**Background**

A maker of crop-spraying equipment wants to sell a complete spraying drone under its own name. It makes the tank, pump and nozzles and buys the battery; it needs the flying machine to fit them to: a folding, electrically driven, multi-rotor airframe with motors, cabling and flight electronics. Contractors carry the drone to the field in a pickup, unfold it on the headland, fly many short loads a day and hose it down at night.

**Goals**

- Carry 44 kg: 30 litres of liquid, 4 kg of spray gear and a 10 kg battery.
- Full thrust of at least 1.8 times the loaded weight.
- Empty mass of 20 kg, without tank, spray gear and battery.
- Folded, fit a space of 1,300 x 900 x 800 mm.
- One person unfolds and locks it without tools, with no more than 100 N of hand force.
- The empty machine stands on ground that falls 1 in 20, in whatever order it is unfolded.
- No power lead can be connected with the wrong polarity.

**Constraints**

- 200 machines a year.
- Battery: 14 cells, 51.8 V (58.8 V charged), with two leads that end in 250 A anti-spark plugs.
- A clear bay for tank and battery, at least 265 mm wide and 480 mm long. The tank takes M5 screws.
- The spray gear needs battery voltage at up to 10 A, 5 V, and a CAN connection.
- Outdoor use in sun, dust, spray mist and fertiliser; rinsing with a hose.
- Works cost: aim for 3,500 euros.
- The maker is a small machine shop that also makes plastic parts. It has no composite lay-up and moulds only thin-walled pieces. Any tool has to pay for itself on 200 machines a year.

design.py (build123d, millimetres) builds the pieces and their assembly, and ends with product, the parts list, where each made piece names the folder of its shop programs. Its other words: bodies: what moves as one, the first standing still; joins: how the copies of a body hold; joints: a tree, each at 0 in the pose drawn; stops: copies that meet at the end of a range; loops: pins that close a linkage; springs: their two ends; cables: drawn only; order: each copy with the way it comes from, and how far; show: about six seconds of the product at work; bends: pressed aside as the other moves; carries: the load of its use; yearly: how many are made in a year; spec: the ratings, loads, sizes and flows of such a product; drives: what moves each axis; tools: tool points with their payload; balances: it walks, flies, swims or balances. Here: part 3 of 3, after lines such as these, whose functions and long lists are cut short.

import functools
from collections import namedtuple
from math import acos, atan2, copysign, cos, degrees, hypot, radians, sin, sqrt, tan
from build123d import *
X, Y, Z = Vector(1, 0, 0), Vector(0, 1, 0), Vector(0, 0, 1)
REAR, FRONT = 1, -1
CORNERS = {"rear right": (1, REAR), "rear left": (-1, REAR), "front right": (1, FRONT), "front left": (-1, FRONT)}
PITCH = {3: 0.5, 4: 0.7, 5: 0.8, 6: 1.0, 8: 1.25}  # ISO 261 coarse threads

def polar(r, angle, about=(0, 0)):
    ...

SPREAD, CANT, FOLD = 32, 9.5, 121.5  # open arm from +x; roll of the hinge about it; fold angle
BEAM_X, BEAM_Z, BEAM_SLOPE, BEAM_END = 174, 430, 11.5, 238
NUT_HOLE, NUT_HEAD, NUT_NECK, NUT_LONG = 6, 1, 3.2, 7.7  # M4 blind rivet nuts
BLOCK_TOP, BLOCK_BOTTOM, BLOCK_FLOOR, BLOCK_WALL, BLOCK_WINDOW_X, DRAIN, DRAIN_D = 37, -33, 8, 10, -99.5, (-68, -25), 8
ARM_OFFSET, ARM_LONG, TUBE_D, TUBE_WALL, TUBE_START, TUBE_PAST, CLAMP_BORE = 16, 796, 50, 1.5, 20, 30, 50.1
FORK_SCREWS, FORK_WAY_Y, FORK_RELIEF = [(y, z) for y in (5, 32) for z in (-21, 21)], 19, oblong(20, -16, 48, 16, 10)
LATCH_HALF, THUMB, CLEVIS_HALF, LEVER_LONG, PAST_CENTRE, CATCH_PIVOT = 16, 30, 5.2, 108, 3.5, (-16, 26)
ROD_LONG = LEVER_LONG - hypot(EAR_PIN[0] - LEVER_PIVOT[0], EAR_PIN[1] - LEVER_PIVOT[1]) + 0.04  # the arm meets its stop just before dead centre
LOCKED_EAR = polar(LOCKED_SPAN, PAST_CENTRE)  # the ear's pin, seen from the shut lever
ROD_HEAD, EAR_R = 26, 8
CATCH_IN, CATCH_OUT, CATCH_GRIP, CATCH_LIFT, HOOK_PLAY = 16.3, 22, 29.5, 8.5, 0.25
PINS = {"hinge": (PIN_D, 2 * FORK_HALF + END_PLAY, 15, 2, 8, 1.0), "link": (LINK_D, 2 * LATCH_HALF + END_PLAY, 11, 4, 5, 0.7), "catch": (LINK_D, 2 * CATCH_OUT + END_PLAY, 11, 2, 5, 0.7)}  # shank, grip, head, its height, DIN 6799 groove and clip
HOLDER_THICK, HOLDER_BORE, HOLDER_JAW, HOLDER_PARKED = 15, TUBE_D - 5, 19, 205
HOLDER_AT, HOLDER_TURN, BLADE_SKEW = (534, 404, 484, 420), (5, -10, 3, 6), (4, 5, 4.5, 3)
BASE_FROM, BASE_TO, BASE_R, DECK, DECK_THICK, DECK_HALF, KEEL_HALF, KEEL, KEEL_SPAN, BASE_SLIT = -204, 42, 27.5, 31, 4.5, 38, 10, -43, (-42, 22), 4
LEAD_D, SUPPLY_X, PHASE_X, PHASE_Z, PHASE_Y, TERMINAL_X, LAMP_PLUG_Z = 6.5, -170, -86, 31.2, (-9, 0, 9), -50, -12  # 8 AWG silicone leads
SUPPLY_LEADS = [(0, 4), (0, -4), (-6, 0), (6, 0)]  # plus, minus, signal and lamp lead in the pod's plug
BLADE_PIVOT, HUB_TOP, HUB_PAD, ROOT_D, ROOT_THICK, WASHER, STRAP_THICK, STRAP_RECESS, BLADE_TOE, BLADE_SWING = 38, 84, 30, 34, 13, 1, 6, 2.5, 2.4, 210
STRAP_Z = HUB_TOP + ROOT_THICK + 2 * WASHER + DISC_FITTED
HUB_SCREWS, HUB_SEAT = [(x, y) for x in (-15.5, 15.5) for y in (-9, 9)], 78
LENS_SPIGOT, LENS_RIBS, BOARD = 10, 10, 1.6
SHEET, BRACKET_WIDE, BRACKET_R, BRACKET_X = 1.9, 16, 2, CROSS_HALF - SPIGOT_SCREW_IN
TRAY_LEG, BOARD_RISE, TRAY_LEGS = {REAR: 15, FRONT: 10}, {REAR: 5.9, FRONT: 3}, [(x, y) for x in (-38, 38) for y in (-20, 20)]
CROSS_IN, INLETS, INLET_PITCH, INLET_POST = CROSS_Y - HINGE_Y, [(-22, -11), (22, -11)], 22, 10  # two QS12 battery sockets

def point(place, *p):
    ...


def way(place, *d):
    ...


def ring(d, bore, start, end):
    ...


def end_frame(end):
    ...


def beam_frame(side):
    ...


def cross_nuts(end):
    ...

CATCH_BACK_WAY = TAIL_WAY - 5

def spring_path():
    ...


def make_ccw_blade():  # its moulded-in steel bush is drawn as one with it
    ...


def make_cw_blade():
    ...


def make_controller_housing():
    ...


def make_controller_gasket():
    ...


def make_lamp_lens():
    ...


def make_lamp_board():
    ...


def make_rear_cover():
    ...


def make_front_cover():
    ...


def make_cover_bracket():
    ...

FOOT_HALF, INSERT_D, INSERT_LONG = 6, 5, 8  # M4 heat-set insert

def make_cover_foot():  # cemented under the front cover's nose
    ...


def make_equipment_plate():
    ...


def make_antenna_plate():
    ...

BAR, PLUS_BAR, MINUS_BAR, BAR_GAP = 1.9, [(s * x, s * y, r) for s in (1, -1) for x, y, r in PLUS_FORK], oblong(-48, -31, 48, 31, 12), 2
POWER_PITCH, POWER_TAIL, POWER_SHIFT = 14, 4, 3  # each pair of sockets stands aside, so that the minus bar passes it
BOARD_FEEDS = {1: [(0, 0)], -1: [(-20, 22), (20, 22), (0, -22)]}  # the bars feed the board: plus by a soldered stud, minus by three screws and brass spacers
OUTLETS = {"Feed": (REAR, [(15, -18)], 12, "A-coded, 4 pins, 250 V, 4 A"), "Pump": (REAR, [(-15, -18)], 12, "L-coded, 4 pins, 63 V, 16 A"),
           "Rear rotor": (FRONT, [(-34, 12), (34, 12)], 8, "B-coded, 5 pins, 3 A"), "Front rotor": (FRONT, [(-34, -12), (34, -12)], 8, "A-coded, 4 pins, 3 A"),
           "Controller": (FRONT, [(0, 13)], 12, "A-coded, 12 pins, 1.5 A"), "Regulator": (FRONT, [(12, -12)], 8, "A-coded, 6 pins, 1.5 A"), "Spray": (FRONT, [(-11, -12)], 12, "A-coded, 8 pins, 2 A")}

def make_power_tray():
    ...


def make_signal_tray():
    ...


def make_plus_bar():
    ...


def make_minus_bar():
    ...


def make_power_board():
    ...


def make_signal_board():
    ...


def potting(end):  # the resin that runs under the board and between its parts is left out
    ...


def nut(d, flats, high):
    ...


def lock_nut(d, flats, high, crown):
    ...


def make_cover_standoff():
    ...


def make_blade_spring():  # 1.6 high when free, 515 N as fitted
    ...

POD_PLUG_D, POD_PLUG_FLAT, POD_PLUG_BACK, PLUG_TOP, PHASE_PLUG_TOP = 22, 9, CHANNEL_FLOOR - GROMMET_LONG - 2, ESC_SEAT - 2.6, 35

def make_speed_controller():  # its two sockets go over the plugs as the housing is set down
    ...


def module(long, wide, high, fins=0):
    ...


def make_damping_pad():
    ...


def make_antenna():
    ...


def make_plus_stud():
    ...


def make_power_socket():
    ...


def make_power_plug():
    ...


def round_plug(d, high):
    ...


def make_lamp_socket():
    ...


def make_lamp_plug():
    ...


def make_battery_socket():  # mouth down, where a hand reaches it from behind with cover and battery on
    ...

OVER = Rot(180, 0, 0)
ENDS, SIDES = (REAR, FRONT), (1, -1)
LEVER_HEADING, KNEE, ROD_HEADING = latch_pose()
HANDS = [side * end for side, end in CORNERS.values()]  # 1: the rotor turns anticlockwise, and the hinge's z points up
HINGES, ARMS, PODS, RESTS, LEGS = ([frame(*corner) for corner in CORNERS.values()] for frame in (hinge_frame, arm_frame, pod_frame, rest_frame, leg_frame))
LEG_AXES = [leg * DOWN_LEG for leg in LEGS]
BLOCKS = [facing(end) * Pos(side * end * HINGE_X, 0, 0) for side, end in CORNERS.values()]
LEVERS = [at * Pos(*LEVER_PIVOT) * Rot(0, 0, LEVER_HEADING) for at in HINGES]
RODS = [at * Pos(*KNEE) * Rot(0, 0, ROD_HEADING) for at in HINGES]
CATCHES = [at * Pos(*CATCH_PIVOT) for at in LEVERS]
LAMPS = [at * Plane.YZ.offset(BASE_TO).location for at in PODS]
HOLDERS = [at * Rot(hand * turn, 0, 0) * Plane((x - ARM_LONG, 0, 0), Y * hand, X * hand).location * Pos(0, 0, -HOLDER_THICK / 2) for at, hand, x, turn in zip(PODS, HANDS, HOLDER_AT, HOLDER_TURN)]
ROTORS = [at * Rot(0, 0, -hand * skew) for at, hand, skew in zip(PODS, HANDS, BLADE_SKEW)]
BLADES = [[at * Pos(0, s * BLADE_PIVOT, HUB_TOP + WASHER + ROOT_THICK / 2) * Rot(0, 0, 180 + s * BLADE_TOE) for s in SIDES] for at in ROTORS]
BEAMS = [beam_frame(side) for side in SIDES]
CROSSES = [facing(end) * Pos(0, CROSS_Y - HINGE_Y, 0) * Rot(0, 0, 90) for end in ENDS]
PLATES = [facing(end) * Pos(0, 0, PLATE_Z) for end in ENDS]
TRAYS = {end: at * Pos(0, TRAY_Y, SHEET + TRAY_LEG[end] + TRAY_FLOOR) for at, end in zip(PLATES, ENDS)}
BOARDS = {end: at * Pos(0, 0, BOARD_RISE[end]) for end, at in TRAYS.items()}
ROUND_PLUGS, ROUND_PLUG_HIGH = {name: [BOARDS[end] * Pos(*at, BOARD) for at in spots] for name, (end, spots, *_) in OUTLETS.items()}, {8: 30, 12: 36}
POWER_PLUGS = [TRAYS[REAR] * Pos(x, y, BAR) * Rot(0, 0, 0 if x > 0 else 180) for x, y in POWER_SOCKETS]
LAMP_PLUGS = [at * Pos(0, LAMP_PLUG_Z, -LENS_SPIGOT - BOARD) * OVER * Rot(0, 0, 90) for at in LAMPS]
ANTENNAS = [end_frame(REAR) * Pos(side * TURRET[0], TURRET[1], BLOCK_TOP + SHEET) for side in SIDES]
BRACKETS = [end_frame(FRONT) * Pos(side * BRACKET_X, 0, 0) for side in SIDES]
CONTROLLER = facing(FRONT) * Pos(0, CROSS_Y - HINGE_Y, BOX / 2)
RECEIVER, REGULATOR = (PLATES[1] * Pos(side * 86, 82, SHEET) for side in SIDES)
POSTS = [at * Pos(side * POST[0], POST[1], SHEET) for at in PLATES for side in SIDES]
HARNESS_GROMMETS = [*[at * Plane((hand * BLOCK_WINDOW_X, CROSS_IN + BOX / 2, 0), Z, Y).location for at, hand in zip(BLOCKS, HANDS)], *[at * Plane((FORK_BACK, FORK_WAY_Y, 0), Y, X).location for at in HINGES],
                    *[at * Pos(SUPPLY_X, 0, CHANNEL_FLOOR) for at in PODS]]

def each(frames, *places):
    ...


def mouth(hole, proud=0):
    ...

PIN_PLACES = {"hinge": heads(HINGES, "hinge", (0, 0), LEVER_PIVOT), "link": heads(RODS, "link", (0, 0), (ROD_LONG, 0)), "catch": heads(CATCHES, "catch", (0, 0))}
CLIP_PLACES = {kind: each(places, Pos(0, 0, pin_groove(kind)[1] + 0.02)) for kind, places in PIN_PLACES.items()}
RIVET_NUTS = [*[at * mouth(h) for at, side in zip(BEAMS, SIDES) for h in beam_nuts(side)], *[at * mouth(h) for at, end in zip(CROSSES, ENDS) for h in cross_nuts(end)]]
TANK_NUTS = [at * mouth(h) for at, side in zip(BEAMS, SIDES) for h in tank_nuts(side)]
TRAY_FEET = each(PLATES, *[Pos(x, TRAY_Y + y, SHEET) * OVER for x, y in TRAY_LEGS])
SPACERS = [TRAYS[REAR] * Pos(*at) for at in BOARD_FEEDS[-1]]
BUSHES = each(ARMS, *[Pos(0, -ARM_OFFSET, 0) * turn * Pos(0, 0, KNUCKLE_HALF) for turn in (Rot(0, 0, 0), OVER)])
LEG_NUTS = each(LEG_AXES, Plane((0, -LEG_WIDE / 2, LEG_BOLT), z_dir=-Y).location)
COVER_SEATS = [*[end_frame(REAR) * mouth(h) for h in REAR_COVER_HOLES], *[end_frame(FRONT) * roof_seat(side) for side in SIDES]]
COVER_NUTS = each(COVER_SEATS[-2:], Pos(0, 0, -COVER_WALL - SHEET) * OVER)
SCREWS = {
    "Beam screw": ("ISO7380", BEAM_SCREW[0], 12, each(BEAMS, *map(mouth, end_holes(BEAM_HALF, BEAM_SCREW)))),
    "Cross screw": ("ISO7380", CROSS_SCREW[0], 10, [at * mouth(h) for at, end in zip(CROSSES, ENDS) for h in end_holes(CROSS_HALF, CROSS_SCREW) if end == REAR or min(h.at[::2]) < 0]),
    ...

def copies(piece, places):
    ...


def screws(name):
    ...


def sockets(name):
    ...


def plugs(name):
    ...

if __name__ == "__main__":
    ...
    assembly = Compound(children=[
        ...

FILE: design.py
        *copies(make_ccw_blade(), BLADES[0] + BLADES[3]),  # CCW blade
        *copies(make_cw_blade(), BLADES[1] + BLADES[2]),  # CW blade
        *copies(ring(28, 12.2, 0, WASHER), each(sum(BLADES, []), Pos(0, 0, -ROOT_THICK / 2 - WASHER), Pos(0, 0, ROOT_THICK / 2))),  # Blade washer
        *copies(make_blade_spring(), each(sum(BLADES, []), Pos(0, 0, ROOT_THICK / 2 + WASHER))),  # Blade spring
        *copies(make_controller_housing(), PODS),  # Controller housing
        *copies(make_controller_gasket(), each(PODS, Pos(0, 0, DECK))),  # Controller gasket
        *copies(make_speed_controller(), PODS),  # Speed controller
        *copies(make_lamp_lens(), LAMPS),  # Lamp lens
        *copies(make_lamp_board(), each(LAMPS, Pos(0, 0, -LENS_SPIGOT - BOARD))),  # Lamp board
        *copies(make_lamp_socket(), LAMP_PLUGS),  # Lamp socket
        *copies(make_lamp_plug(), LAMP_PLUGS),  # Lamp plug
        *copies(make_equipment_plate(), PLATES),  # Equipment plate
        TRAYS[REAR] * make_power_tray(),  # Power tray-1
        TRAYS[FRONT] * make_signal_tray(),  # Signal tray-1
        *copies(ring(INSERT_D, 4, -INSERT_LONG, 0), TRAY_FEET),  # Tray insert
        TRAYS[REAR] * make_plus_bar(),  # Plus bar-1
        TRAYS[REAR] * make_minus_bar(),  # Minus bar-1
        *copies(make_battery_socket(), [TRAYS[REAR] * Pos(*at) for at in INLETS]),  # Battery socket
        *copies(make_power_socket(), POWER_PLUGS),  # Power socket
        *copies(make_power_plug(), POWER_PLUGS),  # Power plug
        *copies(ring(6, 3.2, BAR, BOARD_RISE[REAR]), SPACERS),  # Board spacer
        TRAYS[REAR] * Pos(*BOARD_FEEDS[1][0]) * make_plus_stud(),  # Plus stud-1
        BOARDS[REAR] * make_power_board(),  # Power board-1
        BOARDS[FRONT] * make_signal_board(),  # Signal board-1
        *sockets("Feed"),  # Feed socket
        *plugs("Feed"),  # Feed plug
        *sockets("Pump"),  # Pump socket
        *sockets("Rear rotor"),  # Rear rotor socket
        *plugs("Rear rotor"),  # Rear rotor plug
        *sockets("Front rotor"),  # Front rotor socket
        *plugs("Front rotor"),  # Front rotor plug
        *sockets("Controller"),  # Controller socket
        *plugs("Controller"),  # Controller plug
        *sockets("Regulator"),  # Regulator socket
        *plugs("Regulator"),  # Regulator plug
        *sockets("Spray"),  # Spray socket
        *copies(round_plug(12, 17), ROUND_PLUGS["Pump"] + ROUND_PLUGS["Spray"]),  # Socket cap
        TRAYS[REAR] * potting(REAR),  # Power potting-1
        TRAYS[FRONT] * potting(FRONT),  # Signal potting-1
        CONTROLLER * make_damping_pad(),  # Damping pad-1
        CONTROLLER * Pos(0, 0, 4) * module(72, 48, 20, 9),  # Flight controller-1
        REGULATOR * module(42, 30, 14, 6),  # Regulator-1
        RECEIVER * module(42, 30, 12),  # Receiver-1
        *copies(make_antenna_plate(), [at * Pos(0, 0, BLOCK_TOP + SHEET / 2) * Rot(0, 90 - 90 * side, 0) for at, side in zip(BLOCKS, SIDES)]),  # Antenna plate
        *copies(make_antenna(), ANTENNAS),  # Antenna
        *copies(nut(4, 7, 80), POSTS[:2]),  # Cover post
        *copies(make_cover_foot(), POSTS[2:]),  # Cover foot
        *copies(ring(INSERT_D, 4, -INSERT_LONG, 0), each(POSTS[2:], OVER)),  # Foot insert
        *copies(make_cover_standoff(), [CROSSES[0] * mouth(h, NUT_HEAD) for h in cross_nuts(REAR)[-2:]]),  # Cover standoff
        *copies(make_cover_bracket(), BRACKETS),  # Cover bracket
        end_frame(REAR) * make_rear_cover(),  # Rear cover-1
        end_frame(FRONT) * make_front_cover(),  # Front cover-1
        *copies(ring(8, 4.2, 0, WASHER), COVER_SEATS),  # Cover washer
        *copies(lock_nut(4, 7, 3.2, 5), COVER_NUTS),  # Cover nut
        *screws("Beam screw"),  # Beam screw
        *screws("Cross screw"),  # Cross screw
        *screws("Bracket screw"),  # Bracket screw
        *screws("Fork screw"),  # Fork screw
        *screws("Leg screw"),  # Leg screw
        *screws("Leg bolt"),  # Leg bolt
        *screws("Rest screw"),  # Rest screw
        *screws("Guide screw"),  # Guide screw
        *screws("Collar screw"),  # Collar screw
        *screws("Collar key screw"),  # Collar key screw
        *screws("Pod clamp screw"),  # Pod clamp screw
        *screws("Pod key screw"),  # Pod key screw
        *screws("Lens screw"),  # Lens screw
        *screws("Motor screw"),  # Motor screw
        *screws("Housing screw"),  # Housing screw
        *screws("Controller screw"),  # Controller screw
        *screws("Cap screw"),  # Cap screw
        *screws("Hub screw"),  # Hub screw
        *screws("Blade bolt"),  # Blade bolt
        *screws("Plate screw"),  # Plate screw
        *screws("Tray screw"),  # Tray screw
        *screws("Board screw"),  # Board screw
        *screws("Terminal screw"),  # Terminal screw
        *screws("Antenna plate screw"),  # Antenna plate screw
        *screws("Post screw"),  # Post screw
        *screws("Cover screw"),  # Cover screw
    ])

ALLOY, PROFILE, BLACK = "aluminium 6061-T6", "aluminium 6063-T6", "#17181b anodised"
MADE = {
    (PROFILE, BLACK): ["Pod base"],
    (ALLOY, BLACK): ["Rear right block", "Rear left block", "Front right block", "Front left block", "Leg socket", "Hinge fork", "Arm socket", "Ear collar",
                     "Safety catch", "Stator carrier", "Bottom cap", "Rotor bell", "Controller housing"],
    ("aluminium 7075-T6", BLACK): ["Latch lever", "Propeller hub", "Propeller plate"],
    (ALLOY, "aluminium"): ["Right beam", "Left beam", "Cross member", "Right skid", "Left skid", "Bearing spacer"],
    ("copper", "tin-plated copper"): ["Plus bar", "Minus bar"],
    ("aluminium 5052-H32", "aluminium"): ["Equipment plate", "Antenna plate", "Cover bracket"],
    ("stainless steel 420", "stainless steel"): ["Hinge pin", "Link pin", "Catch pin"],
    ("stainless steel 303", "stainless steel"): ["Motor shaft"],
    ("stainless spring steel 301", "stainless steel"): ["Catch spring"],
    ("acetal (POM)", "black plastic"): ["Lever spacer"],
    ("PA12", "black plastic"): [*[f"{corner.capitalize()} rest" for corner in CORNERS], "Guide block", "Power tray", "Signal tray"],
    ("ASA", "#c8121a plastic"): ["Rear cover", "Front cover", "Cover foot"],
    ("PC", "clear"): ["Lamp lens"],
    ("foam", "black rubber"): ["Skid sleeve", "Blade holder", "Damping pad"],  # nitrile foam, firm EVA (60 Shore C, 5 MPa) and acrylic foam tape
    ("rubber EPDM", "black rubber"): ["Rest liner", "Controller gasket", "Phase grommet", "Harness grommet"],
    ("FR4", "green plastic"): ["Power board", "Signal board"],
    ("FR4", "white plastic"): ["Lamp board"],
}


def thread(d, start, end, male=False, pitch=None):
    return {"male": male, "d": d, "pitch": pitch or PITCH[d], "from": start, "to": end}


def unit(name, material, finish, grams, *threads):
    return {"bought": name, "material": material, "finish": finish, "grams": grams, **({"threads": list(threads)} if threads else {})}


MOTOR = "brushless outrunner motor kit 11118, 36 slots, 42 poles, 95 KV, 52 V, 2600 W, 7350 W peak"
CAPPED = ["Pump", "Spray"]  # until the spray gear is fitted
BOUGHT = {
    # Screws without a lock nut are set with medium thread locker; those that touch a cover or a lens have a nylon patch instead.
    # Collar screws and pod clamp screws squeeze the carbon tubes: they are set to 1.2 N m with a torque driver.
    **{name: {"bought": f"{standard} M{d}x{long}", "finish": "blackened steel" if name in ("Hub screw", "Guide screw", "Cover screw") else "stainless steel"} for name, (standard, d, long, _) in SCREWS.items()},
    "Leg nut": {"bought": "ISO7040 M5"}, "Cover nut": {"bought": "ISO10511 M4"}, "Rod lock nut": {"bought": "ISO4032 M6"},
    "Hinge clip": {"bought": "DIN6799 8"}, "Link clip": {"bought": "DIN6799 5"}, "Catch clip": {"bought": "DIN6799 5"},
    "Bearing outer ring": {"bought": "BEARING 6002"}, "Bearing inner ring": {"bought": "BEARING 6002"},  # sealed, C3
    "Shaft circlip": {**unit("shaft circlip DIN 471 15 x 1, groove 14.3 x 1.1", "spring steel", "blackened steel", 0.7), "flexible": True},
    "Blade washer": unit("propeller washer 12.2 x 28 x 1, PTFE", "PTFE", "black plastic", 1),
    "Cover washer": unit("sealing washer 4.2 x 8 x 1, EPDM", "rubber EPDM", "black rubber", 0.05),
    "Blade spring": unit("stainless disc spring 25 x 12.2 x 0.7, free height 1.6, as fitted at 515 N", "stainless spring steel 301", "stainless steel", 2.05),
    "Wave washer": {**unit("wave spring washer for bearing 6201, 31.6 x 26.4 x 0.4, 50 N", "spring steel", "bright steel", 0.74), "flexible": True},  # a 6002 has the same outside
    "Foot insert": {"bought": "INSERT M4x8"}, "Tray insert": {"bought": "INSERT M4x8"},
    "Tank nut": unit("steel rivet nut M5, reduced head, as set in a 2 mm wall", "zinc steel", "zinc steel", 1.64, thread(5, (0, 0, -3.5), (0, 0, -9))),
    "Rivet nut": unit("steel rivet nut M4, flat head 9 x 1, as set in a 2 mm wall", "zinc steel", "zinc steel", 1.4, thread(4, (0, 0, -NUT_NECK), (0, 0, -NUT_LONG))),
    "Hinge bush": unit("flanged composite bush 10 x 12 x 9, flange 18", "mild steel strip with sintered bronze and PTFE lining", "tin-plated steel", 3.39),
    "Rod eye bolt": unit("eye bolt M6 x 55, eye 14 x 10, bore 6, 8.8, zinc flake coated", "zinc steel", "zinc steel", 20, thread(6, (20, 0, 0), (55, 0, 0), True)),
    "Rod eye nut": unit("tapped eye end M6, bore 6, 8.8, zinc flake coated", "zinc steel", "zinc steel", 17, thread(6, (9, 0, 0), (ROD_HEAD, 0, 0))),
    **{f"{side} arm tube": unit("carbon fibre tube 50 x 47 x 806, glass outer ply ground to h9, cut and drilled", "carbon fibre", "#202126 plastic", 280) for side in ("Right", "Left")},
    **{f"{turn} blade": unit(f"folding propeller blade 43 x 14 inch, {turn}, solid root with steel bush, sold in balanced pairs", "carbon-filled nylon", "#33363c plastic", 170) for turn in ("CCW", "CW")},
    "Stator": unit(MOTOR, "electrical steel and copper", "copper", 620), "Magnet ring": unit(MOTOR, "steel and neodymium", "#17181b paint", 230),
    "Speed controller": unit("brushless speed controller board 52 V, 63 V at most, 80 A, 150 A peak, isolated CAN and PWM, 12 V lamp output, coated, with two keyed sockets", "FR4", "green plastic", 85),
    "Pod plug": unit("keyed round cable plug, two 6 mm contacts 80 A, 150 A peak, and six signal pins", "nylon and brass", "black plastic", 15),
    "Phase plug": unit("keyed motor plug, right angle, three 6 mm contacts 80 A, 150 A peak", "nylon and brass", "yellow plastic", 14),
    "Lamp socket": unit("JST PH board socket, 2 pins, 2 A", "nylon", "white plastic", 0.2), "Lamp plug": unit("JST PH cable plug, 2 pins, 2 A", "nylon", "white plastic", 0.1),
    "Board spacer": unit("round spacer 3.2 x 6 x 4", "brass", "nickel", 0.7),
    "Plus stud": unit("solder terminal with M3 stud and a 3 mm pin, 30 A", "brass", "tin-plated brass", 1.2, thread(3, (0, 0, BAR), (0, 0, -0.5), True)),
    "Cover post": unit("hexagon standoff M4 x 80", "aluminium", "aluminium", 7, thread(4, (0, 0, 0), (0, 0, 80))),
    "Cover standoff": unit("hexagon standoff M4 x 25, male and female", "aluminium", "aluminium", 3, thread(4, (0, 0, 15), (0, 0, 25)), thread(4, (0, 0, 0), (0, 0, -10), True)),
    "Power socket": unit("keyed bus bar socket, right angle, QS8 size, 110 A, 180 A peak", "nylon and brass", "black plastic", 16),
    "Power plug": unit("keyed cable plug with sealing boot, QS8 size, 110 A, 180 A peak", "nylon and brass", "black plastic", 15),
    "Battery socket": unit("anti-spark battery socket QS12 with M5 terminals, 250 A", "nylon and brass", "black plastic", 55, *[thread(5, (0, s * INLET_PITCH / 2, 0), (0, s * INLET_PITCH / 2, -8)) for s in SIDES]),
    **{f"{name} socket": unit(f"round board socket M{d}, IP67, {coding}", "nylon and brass", "nickel", {8: 3, 12: 7}[d], thread(d, (0, 0, 4), (0, 0, 12), True, 1)) for name, (*_, d, coding) in OUTLETS.items()},
    **{f"{name} plug": unit(f"moulded cable plug M{d}, IP67, {coding}", "nylon and brass", "black plastic", {8: 5, 12: 11}[d], thread(d, (0, 0, 6), (0, 0, 12), pitch=1))
       for name, (*_, d, coding) in OUTLETS.items() if name not in CAPPED},

    "Socket cap": unit("sealing cap M12", "nylon", "black plastic", 1.5, thread(12, (0, 0, 6), (0, 0, 12), pitch=1)),
    **{f"{name} potting": unit("soft clear polyurethane potting resin, which can be dug out for repair", "polyurethane resin", "clear", grams) for name, grams in (("Power", 38), ("Signal", 25))},
    "Flight controller": unit("flight controller module with IMU, barometer and dual GNSS receiver, IP67, 5 V 5 W", "aluminium", "aluminium", 90),
    "Regulator": unit("potted step-down regulator module, 18 to 100 V in, two redundant stages of 5 V, 3 A", "aluminium", BLACK, 40),
    "Receiver": unit("radio receiver module 2.4 GHz, IP67, 5 V 1 W", "ABS", "black plastic", 18),
    "Antenna": unit("helical GNSS antenna 27 x 56, adhesive base", "ABS", "black plastic", 20),
}
PIECES = {**{name: {"folder": name.lower().replace(" ", "_"), "material": material, "finish": finish} for (material, finish), names in MADE.items() for name in names}, **BOUGHT}
PIECES["Catch spring"]["flexible"] = True


def of(name, i, count=1):
    return [f"{name}-{i * count + k + 1}" for k in range(count)]


def screws_of(name, i, sets=4):
    return of(name, i, len(SCREWS[name][3]) // sets)


def put(names, frame, direction, travel):
    return {"put": [names] if isinstance(names, str) else names, "from": way(frame, *direction), "travel": travel}


def set_in(names, places, travel):
    """One step for each direction that these copies come from."""
    steps = {}
    for name, place in zip(names, places):
        steps.setdefault(tuple(round(v, 3) for v in way(place, *Z)), put([], place, Z, travel))["put"].append(name)
    return list(steps.values())


def drive_in(name, i=0, sets=1):
    names, (_, _, long, places) = screws_of(name, i, sets), SCREWS[name]
    return set_in(names, places[i * len(names):], long + 2)


def aside(group, first, steps, *move):
    return [{"group": group, "steps": [{"put": [first]}, *steps]}, put(f"@{group}", *move)]


WORLD = Pos(0, 0, 0)
# On fitting, each rod is screwed out a turn and a half. Less 0.2 of play, the lever's bow then springs 1.3 mm at 1.2 kN/mm and presses the arm on its stop with 80 N m,
#   against 58 N m at full throttle; 85 N on the pad shuts it.
# Each bell is balanced with its magnet ring to G6.3, with putty between the vanes; the putty is left out
STOP_GIVE = 0.06
KNEE_SHUT = degrees(atan2(LOCKED_EAR[1], LOCKED_EAR[0] - LEVER_LONG)) - 360 - (ROD_HEADING - LEVER_HEADING)
bodies, joints, joins, loops, stops, springs, drives, bends = {"frame": ["Cross member-1"]}, [], [], [], [], [], [], []
joins += [[f"Rivet nut-{k + 1}", host, "crimp"] for k, host in enumerate(["Right beam-1"] * 6 + ["Left beam-1"] * 6 + ["Cross member-1"] * 8 + ["Cross member-2"] * 6)]
joins += [[tank_nut, beam, "crimp"] for k, beam in enumerate(("Right beam-1", "Left beam-1")) for tank_nut in of("Tank nut", k, 5)]
# The spigots are bonded with toughened epoxy (3.3 MPa at full throttle); the screws hold them while it cures, and against peel.
joins += [[f"{corner.capitalize()} block-1", member, "glue"] for corner, (side, end) in CORNERS.items() for member in (f"{'Right' if side > 0 else 'Left'} beam-1", f"Cross member-{1 if end == REAR else 2}")]
joins += [[f"{name} plug-{k}", f"{name} socket-{k}", "press"] for name in ("Power", "Lamp") for k in range(1, 5)]
joins += [[socket, bar, "solder"] for socket in of("Power socket", 0, 4) for bar in ("Plus bar-1", "Minus bar-1")] + [["Plus stud-1", "Power board-1", "solder"]]
joins += [[a, b, "glue"] for a, b in (("Damping pad-1", "Cross member-2"), ("Flight controller-1", "Damping pad-1"), ("Regulator-1", "Equipment plate-2"), ("Receiver-1", "Equipment plate-2"),
                                      ("Antenna-1", "Antenna plate-1"), ("Antenna-2", "Antenna plate-2"))]
joins += [join for k in (1, 2) for join in ([f"Cover foot-{k}", "Front cover-1", "glue"], [f"Foot insert-{k}", f"Cover foot-{k}", "press"])]  # the insert is melted in
order = [{"put": ["Cross member-1"]}, put("Rear right block-1", WORLD, X, 30), put("Rear left block-1", WORLD, -X, 30), put(["Right beam-1", "Left beam-1"], BEAMS[0], -Y, 35),
         *aside("front end", "Cross member-2", [put("Front right block-1", WORLD, X, 30), put("Front left block-1", WORLD, -X, 30)], BEAMS[0], -Y, 35),
         *drive_in("Cross screw"), put(of("Cover bracket", 0, 2), WORLD, Z, 20), *drive_in("Bracket screw"), *drive_in("Beam screw"), *set_in(of("Rivet nut", 0, len(RIVET_NUTS)), RIVET_NUTS, 12),
         *set_in(of("Tank nut", 0, len(TANK_NUTS)), TANK_NUTS, 12)]
for k, skid in enumerate(("Right skid-1", "Left skid-1")):
    steps = []
    for i in (k, k + 2):
        steps = [{"put": of("Skid sleeve", i), "along": skid}, *steps, put(of("Leg socket", i), LEG_AXES[i], -Z, 35), *drive_in("Leg bolt", i, 4), put(of("Leg nut", i), LEG_NUTS[i], Z, 10)]
        joins.append([*of("Skid sleeve", i), skid, "press"])
    order += aside(f"landing gear {k + 1}", skid, steps, WORLD, -Z, 30)
order += [*drive_in("Leg screw"), put(of("Guide block", 0, 2), BEAMS[0], Z, 70), *drive_in("Guide screw")]
for i, (corner, (side, end)) in enumerate(CORNERS.items()):
    rest = f"{corner.capitalize()} rest-1"
    order += [*aside(f"rest {i + 1}", rest, [put(of("Rest liner", i), RESTS[i], Y, 25)], BEAMS[0], Z * end, 50), put(of("Hinge fork", i), HINGES[i], X, 20), *drive_in("Fork screw", i, 4)]
    joins += [[*of("Rest liner", i), rest, "glue"], [*of("Harness grommet", i), f"{corner.capitalize()} block-1", "press"], [*of("Harness grommet", i + 4), *of("Hinge fork", i), "press"]]
order += [*drive_in("Rest screw"), *set_in(of("Harness grommet", 0, 8), HARNESS_GROMMETS, 10)]

for i, (corner, (side, end)) in enumerate(CORNERS.items()):
    n, hand, hinge, arm, pod, rotor, lever, rod = i + 1, HANDS[i], HINGES[i], ARMS[i], PODS[i], ROTORS[i], LEVERS[i], RODS[i]
    tube, blades = f"{'Right' if side > 0 else 'Left'} arm tube-{i // 2 + 1}", of("CCW blade" if hand > 0 else "CW blade", i // 2, 2)
    outer, inner, bushes, washers = of("Bearing outer ring", i, 2), of("Bearing inner ring", i, 2), of("Hinge bush", i, 2), of("Blade washer", i, 4)
    seal = f"Harness grommet-{n + 8}"
    (knee_pin, ear_pin), (knee_clip, ear_clip) = of("Link pin", i, 2), of("Link clip", i, 2)
    bodies[f"{corner} arm"] = [tube, *outer, *bushes, ear_pin, ear_clip, seal, *[f"{name}-{n}" for name in (
        "Arm socket", "Ear collar", "Pod base", "Stator carrier", "Pod plug", "Phase plug", "Phase grommet", "Stator", "Wave washer", "Bottom cap", "Controller housing", "Controller gasket", "Speed controller",
        "Lamp lens", "Lamp board", "Lamp socket", "Lamp plug")],
        *[copy for name in ("Collar", "Collar key", "Pod clamp", "Pod key", "Lens", "Motor", "Housing", "Controller", "Cap") for copy in screws_of(f"{name} screw", i)]]
    bodies[f"{corner} rotor"] = [*inner, *washers, *of("Blade spring", i, 2), *screws_of("Hub screw", i), *screws_of("Blade bolt", i),
                                 *[f"{name}-{n}" for name in ("Motor shaft", "Bearing spacer", "Shaft circlip", "Rotor bell", "Magnet ring", "Propeller hub", "Propeller plate")]]
    bodies[f"{corner} lever"] = [f"Latch lever-{n}", knee_pin, knee_clip, f"Catch pin-{n}", f"Catch clip-{n}", f"Catch spring-{n}"]
    bodies[f"{corner} rod"] = [f"Rod eye nut-{n}", f"Rod eye bolt-{n}", f"Rod lock nut-{n}"]
    bodies[f"{corner} catch"], bodies[f"{corner} holder"] = [f"Safety catch-{n}"], [f"Blade holder-{n}"]

    def pivot(name, on, moves, frame, **more):
        joints.append({"name": f"{corner} {name}", "type": "hinge", "on": on if on == "frame" else f"{corner} {on}", "moves": f"{corner} {moves}", "at": frame.position, "axis": way(frame, *Z), **more})

    lifted = {f"{corner} catch": CATCH_LIFT}
    pivot("fold", "frame", "arm", hinge, range=[0, FOLD + STOP_GIVE], after=lifted, holds_by=[f"Rest liner-{n}", tube])
    pivot("lever", "frame", "lever", lever)  # the loop limits it to about 100 degrees
    pivot("knee", "lever", "rod", rod, range=[KNEE_SHUT, 0], after=lifted)
    pivot("catch", "lever", "catch", CATCHES[i], range=[0, CATCH_LIFT])
    parked = {f"{corner} holder": HOLDER_AT[i] - HOLDER_PARKED}
    flying = {**lifted, f"{corner} fold": FOLD, **parked}
    pivot("rotor", "arm", "rotor", pod, after=flying)
    # The holder slides off the blades; for flight it is then sprung off the tube, and it goes back on last of all
    joints.append({"name": f"{corner} holder", "type": "slide", "on": f"{corner} arm", "moves": f"{corner} holder", "at": HOLDERS[i].position, "axis": way(pod, *-X), "range": [0, *parked.values()], "loose": True})
    for k, s in enumerate(SIDES):
        bodies[f"{corner} blade {k + 1}"] = [blades[k]]
        pivot(f"blade {k + 1}", "rotor", f"blade {k + 1}", BLADES[i][k], range=sorted([0, -s * BLADE_SWING]), after=flying, holds_by=[washers[2 * k + 1], blades[k]])
    loops.append({"between": [f"{corner} rod", f"{corner} arm"], "at": point(rod, ROD_LONG, 0, 0), "axis": way(rod, *Z)})
    stops += [{"joint": f"{corner} fold", "at": FOLD, "between": [f"Arm socket-{n}", f"Hinge fork-{n}"]}, {"joint": f"{corner} knee", "at": 0, "between": [tube, f"Rest liner-{n}"]}]
    bends.append([f"Rest liner-{n}", tube])
    springs.append({"copy": f"Catch spring-{n}", "from": [f"{corner} lever", point(CATCHES[i], *spring_path()[0] @ 1)], "to": [f"{corner} catch", point(CATCHES[i], *spring_path()[2] @ 1)]})
    # Hover at 67 kg: 2250 rpm, 7.4 N m. Full throttle: 3200 rpm, 15 N m, 330 N.
    drives.append({"joint": f"{corner} rotor", "by": [f"Stator-{n}", f"Magnet ring-{n}"], "rated": 8, "peak": 15, "speed": 3200 * 6, "brake": False})
    joins += [*[[bush, f"Arm socket-{n}", "press"] for bush in bushes], [outer[1], f"Stator carrier-{n}", "press"], *[[r, f"Motor shaft-{n}", "press"] for r in inner],
              [f"Motor shaft-{n}", f"Rotor bell-{n}", "press"], [f"Magnet ring-{n}", f"Rotor bell-{n}", "press"],  # the ring goes on wet with retaining compound
              [f"Stator-{n}", f"Stator carrier-{n}", "glue"], [f"Lamp board-{n}", f"Lamp lens-{n}", "glue"], [f"Lamp socket-{n}", f"Lamp board-{n}", "solder"],
              [seal, f"Pod base-{n}", "press"], [f"Pod base-{n}", tube, "clamp"],
              [f"Ear collar-{n}", f"Arm socket-{n}", "clamp"]]  # the collar shuts the slit socket on the tube

    def pinned(kind, k, count):
        j = i * count + k
        return [put(f"{kind.title()} pin-{j + 1}", PIN_PLACES[kind][j], Z, PINS[kind][1] + 5), put(f"{kind.title()} clip-{j + 1}", CLIP_PLACES[kind][j], -X, 10)]

    motor = aside(f"motor {n}", f"Stator carrier-{n}", [  # the shaft is pressed in against the lower inner ring, which backs the upper one through the spacer
        put([outer[1], inner[1]], pod, -Z, 35), put(f"Bearing spacer-{n}", pod, -Z, 25), put([outer[0], inner[0]], pod, -Z, 20), put(f"Stator-{n}", pod, Z, 40),
        *aside(f"bell {n}", f"Rotor bell-{n}", [put(f"Motor shaft-{n}", pod, Z, 45), put(f"Magnet ring-{n}", pod, -Z, 30)], pod, Z, 35),
        put(f"Shaft circlip-{n}", pod, -Z, 10), put(f"Wave washer-{n}", pod, -Z, 10), put(f"Bottom cap-{n}", pod, -Z, 10), *drive_in("Cap screw", i, 4)], pod, Z, 10)
    drive_pod = [  # the harness's plug is drawn up through the deck, takes its grommet, and is seated with it
        put(f"Pod base-{n}", pod, X, 240), *aside(f"pod plug {n}", f"Pod plug-{n}", [put(seal, pod, -Z, 15)], pod, Z, 16),
        *motor, *drive_in("Motor screw", i, 4), put([f"Phase plug-{n}", f"Phase grommet-{n}"], pod, Z, 10), put(f"Controller gasket-{n}", pod, Z, 10),
        *aside(f"controller {n}", f"Controller housing-{n}", [put(f"Speed controller-{n}", pod, -Z, 25), *drive_in("Controller screw", i, 4)], pod, Z, 45), *drive_in("Housing screw", i, 4),
        put(f"Propeller hub-{n}", pod, Z, 10), *drive_in("Hub screw", i, 4)]
    tipped = {"at": point(rotor, -400, 0, (HUB_TOP + STRAP_Z) / 2), "axis": way(rotor, *-Y), "angle": 5}  # a blade's tip goes through the holder first
    fit_blades = [{**put(blade, rotor * Rot(0, -tipped["angle"], 0), X, 260), "turn": tipped} for blade in blades[::-hand]]
    order += aside(f"arm {n}", tube, [
        *aside(f"root {n}", f"Arm socket-{n}", [*set_in(bushes, BUSHES[2 * i:], 12), put(f"Ear collar-{n}", arm, X, 35)], arm, -X, 85), *drive_in("Collar key screw", i, 4), *drive_in("Collar screw", i, 4),
        put(f"Blade holder-{n}", pod, X, ARM_LONG + 45 - HOLDER_AT[i]), *drive_pod, *drive_in("Pod key screw", i, 4), *drive_in("Pod clamp screw", i, 4),
        *aside(f"lamp {n}", f"Lamp lens-{n}", [put(f"Lamp {name}-{n}", pod, -X, 10) for name in ("board", "socket", "plug")], pod, X, 25), *drive_in("Lens screw", i, 4),
        put(washers[::2], pod, Z, 20), *fit_blades, put(washers[1::2], pod, Z, 10),
        put(of("Blade spring", i, 2), pod, Z, 10), put(f"Propeller plate-{n}", pod, Z, 10), *drive_in("Blade bolt", i, 4)], arm, Y, 120)
    order += [*pinned("hinge", 0, 2),
              *aside(f"latch {n}", f"Latch lever-{n}", [put(f"Catch spring-{n}", lever, -X, 20), put(f"Safety catch-{n}", lever, (*polar(1, CATCH_BACK_WAY), 0), 90), *pinned("catch", 0, 1)], hinge, X, 50),
              put(of("Lever spacer", i, 2), hinge, (*polar(1, 130), 0), 25), *pinned("hinge", 1, 2),
              *aside(f"rod {n}", f"Rod eye bolt-{n}", [put(f"Rod lock nut-{n}", rod, -X, 20), put(f"Rod eye nut-{n}", rod, -X, 15)], rod, Y, 30), *pinned("link", 0, 2), *pinned("link", 1, 2)]

for k, (end, kind) in enumerate(zip(ENDS, ("Power", "Signal"))):
    board, resin, inserts = f"{kind} board-1", f"{kind} potting-1", of("Tray insert", k, 4)
    outlets = {name: len(spots) for name, (where, spots, *_) in OUTLETS.items() if where == end}
    soldered = [copy for name, count in outlets.items() for copy in of(f"{name} socket", 0, count)]
    screwed_on = [f"Socket cap-{k + 1}", *[copy for name, count in outlets.items() if name not in CAPPED for copy in of(f"{name} plug", 0, count)]]
    joins += [*[[socket, board, "solder"] for socket in soldered], *[[insert, f"{kind} tray-1", "press"] for insert in inserts], [resin, f"{kind} tray-1", "glue"], [board, resin, "glue"]]
    fit_board = aside(f"board {k + 1}", board, [put(soldered, WORLD, Z, 5)], WORLD, Z, 15)
    if end == REAR:
        fit_board = [*aside("bus", "Plus bar-1", [put(of("Power socket", 0, 4), WORLD, Z, 5), put("Minus bar-1", WORLD, -Z, 5)], WORLD, Z, 15), put(of("Battery socket", 0, 2), WORLD, -Z, 20),
                     *drive_in("Terminal screw"), put(["Plus stud-1", *of("Board spacer", 0, len(SPACERS))], WORLD, Z, 15), *fit_board, *drive_in("Board screw")]
    steps = [*aside(f"module {k + 1}", f"{kind} tray-1", [put(inserts, WORLD, -Z, 10), *fit_board, {"put": [resin], "in_place": "poured"}], WORLD, Z, 20), *drive_in("Tray screw", k, 2), put(screwed_on, WORLD, Z, 8)]
    steps += [put(["Regulator-1", "Receiver-1"], WORLD, Z, 20)] if k else [
        put(of("Power plug", 0, 2), WORLD, X, 16), put(of("Power plug", 1, 2), WORLD, -X, 16), put(of("Cover post", 0, 2), WORLD, Z, 5), *drive_in("Post screw", 0, 2)]
    order += aside(f"equipment {k + 1}", f"Equipment plate-{k + 1}", steps, WORLD, -Z, 90)
order += [*drive_in("Plate screw"),
          put("Damping pad-1", WORLD, Z, 10), put("Flight controller-1", WORLD, Z, 10), put(of("Antenna plate", 0, 2), WORLD, Z, 10), *drive_in("Antenna plate screw"),
          put(of("Antenna", 0, 2) + of("Cover standoff", 0, 2), WORLD, Z, 15), put("Rear cover-1", WORLD, Z, 160),
          *aside("nose", "Front cover-1", [step for k in (1, 2) for step in aside(f"foot {k}", f"Cover foot-{k}", [put(f"Foot insert-{k}", WORLD, -Z, 10)], WORLD, -Z, 95)], WORLD, -Y, 130), *drive_in("Post screw", 1, 2),
          *set_in(of("Cover washer", 0, 6), COVER_SEATS, 10), *drive_in("Cover screw"), *set_in(of("Cover nut", 0, 2), COVER_NUTS, 10)]


# Rails: 51.8 V, 58.8 V when charged, from the 14-cell battery (not fitted) through its two leads and two anti-spark sockets (500 A together), bolted to the bus bars: 160 A in a loaded hover, 460 A at full throttle.
#   The battery's own management guards its cells; the motor feeds have no fuse yet. Neither pole touches the frame.
#   Bus bars to each speed controller: power plug, two 8 AWG leads and the pod plug, 40 A hovering and 115 A, the controller's set limit, for seconds.
#   Controller to its stator: phase plug and three 8 AWG leads, 75 A and 150 A. Controller through the pod plug to its lamp board: 12 V, 0.1 A.
#   Power board, behind a clamp at 97 V: a 2 A fuse and the feed cable to the 100 V regulator, which gives 5 V, 3 A through the signal board for the flight controller, the receiver and the antennas.
#   Spray gear (not fitted): battery volts, 10 A, through a 15 A fuse at the pump socket; pump pulse, flow meter input, CAN and 5 V, 0.5 A at the spray socket.
#   Flight controller through the signal board to each speed controller: throttle pulse and CAN in one cable. The motors have no brake or encoder.
#   Stop: the radio disarms the motors, and pulling the battery's plugs isolates them.
def via(body, frame, *spots):
    return [[body, point(frame, *spot)] for spot in spots]


def in_block(i, *spots):
    return via("frame", BLOCKS[i], *[(HANDS[i] * x, y, z) for x, y, z in spots])


def by_window(i, a, b):
    return in_block(i, (-104 + a, 62 + a, b), (BLOCK_WINDOW_X + a, 48, b), (BLOCK_WINDOW_X + a, 32, b), (-93 + a, 6, b))


def by_beam(i, a, b):
    """From corner i's block to the one at the beam's other end."""
    side, end = list(CORNERS.values())[i]
    return via("frame", beam_frame(side), *[(side * (a - dx), end * y, b) for dx, y in ((8, 258), (2, 238), (0, 210), (0, 0), (0, -210), (2, -238))])


def to_pod_plug(x, y, side):
    """Along the tube from that side, and up round a bend of three lead diameters."""
    return [(SUPPLY_X + x + side * (21 - u), y, POD_PLUG_BACK - v) for u, v in (polar(21, a) for a in (90, 60, 30, 0))]


def over_fold(i, a, b):
    return [*via("frame", HINGES[i], (-52, FORK_WAY_Y + a, b), (-38, FORK_WAY_Y + a, b), (-14, 27 + a, b)), *via(f"{list(CORNERS)[i]} arm", ARMS[i], (-27 - a, -10, b), (-12, 7 + a, b), (15, 5 + a, b), (70, a, b))]


def along_arm(i, a, b, lead):
    b *= HANDS[i]
    return [*via("frame", HINGES[i], (-62, FORK_WAY_Y + a, b)), *over_fold(i, a, b), *via(f"{list(CORNERS)[i]} arm", PODS[i], (-260, b, -a - 4), *to_pod_plug(*lead, -1))]


def from_plug(name, k, *toward):
    high = ROUND_PLUG_HIGH[OUTLETS[name][2]]
    return via("frame", ROUND_PLUGS[name][k] * Pos(0, 0, high), (0, 0, 0), (0, 0, 3), *toward)


def cable(d, colour, *legs):
    return {"d": d, "finish": f"{colour} rubber", "through": sum(legs, [])}


cables = []
for i, (corner, (side, end)) in enumerate(CORNERS.items()):
    rear, front, arm = i % 2, i % 2 + 2, f"{corner} arm"
    for pole, colour in ((1, "red"), (-1, "black")):
        y, s = -pole, pole * HANDS[i]  # all four plugs are wired alike; the lead nearer the tray's middle runs on top
        plug = via("frame", POWER_PLUGS[2 * rear + (end == REAR)], (44, y * POWER_PITCH / 2, 6.5), (58, 4.5 * y, 6.5 + s), (78, y - 1 - side * (3 + 7 * end), 7 + 3.5 * s))
        route = by_window(i, 3.5, 3.5 * s) + in_block(i, (-79, -12, 3.5 * s)) if end == REAR else by_window(rear, -3.5, 3.5 * s) + by_beam(rear, -3, 3.5 * s)
        cables.append(cable(LEAD_D, colour, plug, route, along_arm(i, 2 * end, 3.5 * s, SUPPLY_LEADS[pole < 0])))
    route = by_window(front, 0, -4 * end) + (by_beam(front, 5, -9) if end == REAR else in_block(i, (-80, -10, 2)))
    plug = from_plug("Rear rotor" if end == REAR else "Front rotor", rear, (-side * 5, 0, 13), (-side * 18, 0, 17), (-side * 65, -8 * end, -8))
    cables.append(cable(4, "grey", plug, route, along_arm(i, -4 * end, 0, SUPPLY_LEADS[2])))
    cables.append(cable(16, "black", over_fold(i, 0, 0)))  # braided sleeve round the three: fast in the fork's grommet, it slides into the arm as that opens
    cables += [cable(LEAD_D, "black", via(arm, PODS[i], (PHASE_X + 12, y, PHASE_Z), (TERMINAL_X, y, PHASE_Z))) for y in PHASE_Y]
    cables += [cable(1.4, colour, via(arm, LAMP_PLUGS[i], (s, 0, 9), (s, 0, 30)), via(arm, PODS[i], (-50, 18, -10 - s), (-95, -18, -8 - s), *to_pod_plug(SUPPLY_LEADS[3][0], s, 1))) for s, colour in ((1, "red"), (-1, "black"))]
cables += [cable(4, "red", from_plug("Feed", 0, (5, 0, 13), (18, 2, 17), (85, 16, -8)), by_window(0, 0, 7), by_beam(0, 0, 10), in_block(2, (-72, -18, 9)), by_window(2, 5, 0)[::-1], via("frame", REGULATOR, (-40, -2, 14), (-21, 0, 7))),
           cable(5, "grey", from_plug("Controller", 0, (0, -5, 14), (0, -18, 19)), via("frame", CONTROLLER, (0, 34, 17), (0, 24, 16))),
           cable(4, "red", from_plug("Regulator", 0, (-5, 1, 13), (-18, 6, 17), (-46, 12, 14), (-84, 14, 2)), via("frame", REGULATOR, (0, 0, 26), (0, 0, 14))),
           cable(3, "grey", via("frame", RECEIVER, (0, 0, 12), (-4, -6, 46)), via("frame", CONTROLLER, (64, 30, 12), (50, 4, 14), (36, 0, 14)))]
cables += [cable(2.5, "black", in_block(k, (-75, 2, 52), (-86, -4, 50), (-92, -8, 38), (-84, -14, 16)), by_beam(k, 7, 7), in_block(k + 2, (-72, -16, 10), (-92, 12, 10), (-104, 30, 5), (-104.5, 48, 5), (-112, 62, 16), (-150, 56, 36)),
                 via("frame", CONTROLLER, (-side * 30, 36, 14), (-side * 24, 24, 14))) for k, side in enumerate(SIDES)]


def all_four(name, values):
    return {f"{corner} {name}": value for corner, value in zip(CORNERS, values)}


product = {
    "name": "Folding four-rotor crop spraying drone", "yearly": 200, "balances": True,
    "pieces": PIECES, "bodies": bodies, "joins": joins, "joints": joints, "loops": loops, "stops": stops, "bends": bends, "springs": springs, "drives": drives, "cables": cables, "order": order,
    "tools": [{"on": "Right beam-1", "at": [0, 0, BEAM_Z], "payload_kg": 44}],
    "carries": [{"on": ["Right beam-1", "Left beam-1"], "newtons": 440}],  # tank, spray gear, 30 litres and battery
    "show": [{"move": all_four("catch", [CATCH_LIFT] * 4), "seconds": 0.3},
             *[{"move": {f"{end} {side} knee": KNEE_SHUT}, "seconds": 0.8} for side in ("right", "left") for end in ("rear", "front")],
             {"move": all_four("catch", [0] * 4), "seconds": 0.2},
             {"move": all_four("holder", [x - HOLDER_PARKED for x in HOLDER_AT]), "seconds": 0.7},
             {"move": {**all_four("blade 1", [-90 - BLADE_TOE] * 4), **all_four("blade 2", [90 + BLADE_TOE] * 4)}, "seconds": 1},
             {"move": all_four("rotor", [1080 * hand for hand in HANDS]), "seconds": 2.5, "steady": True}],
    "spec": {"grams": 20000, "volts": 51.8,
             "loads": [{"on": "Propeller hub-1", "newtons": 330, "way": way(PODS[0], *Z), "at": point(PODS[0], 0, 0, HUB_SEAT)}, {"joint": "rear right rotor", "newton_metres": 15}]},
}
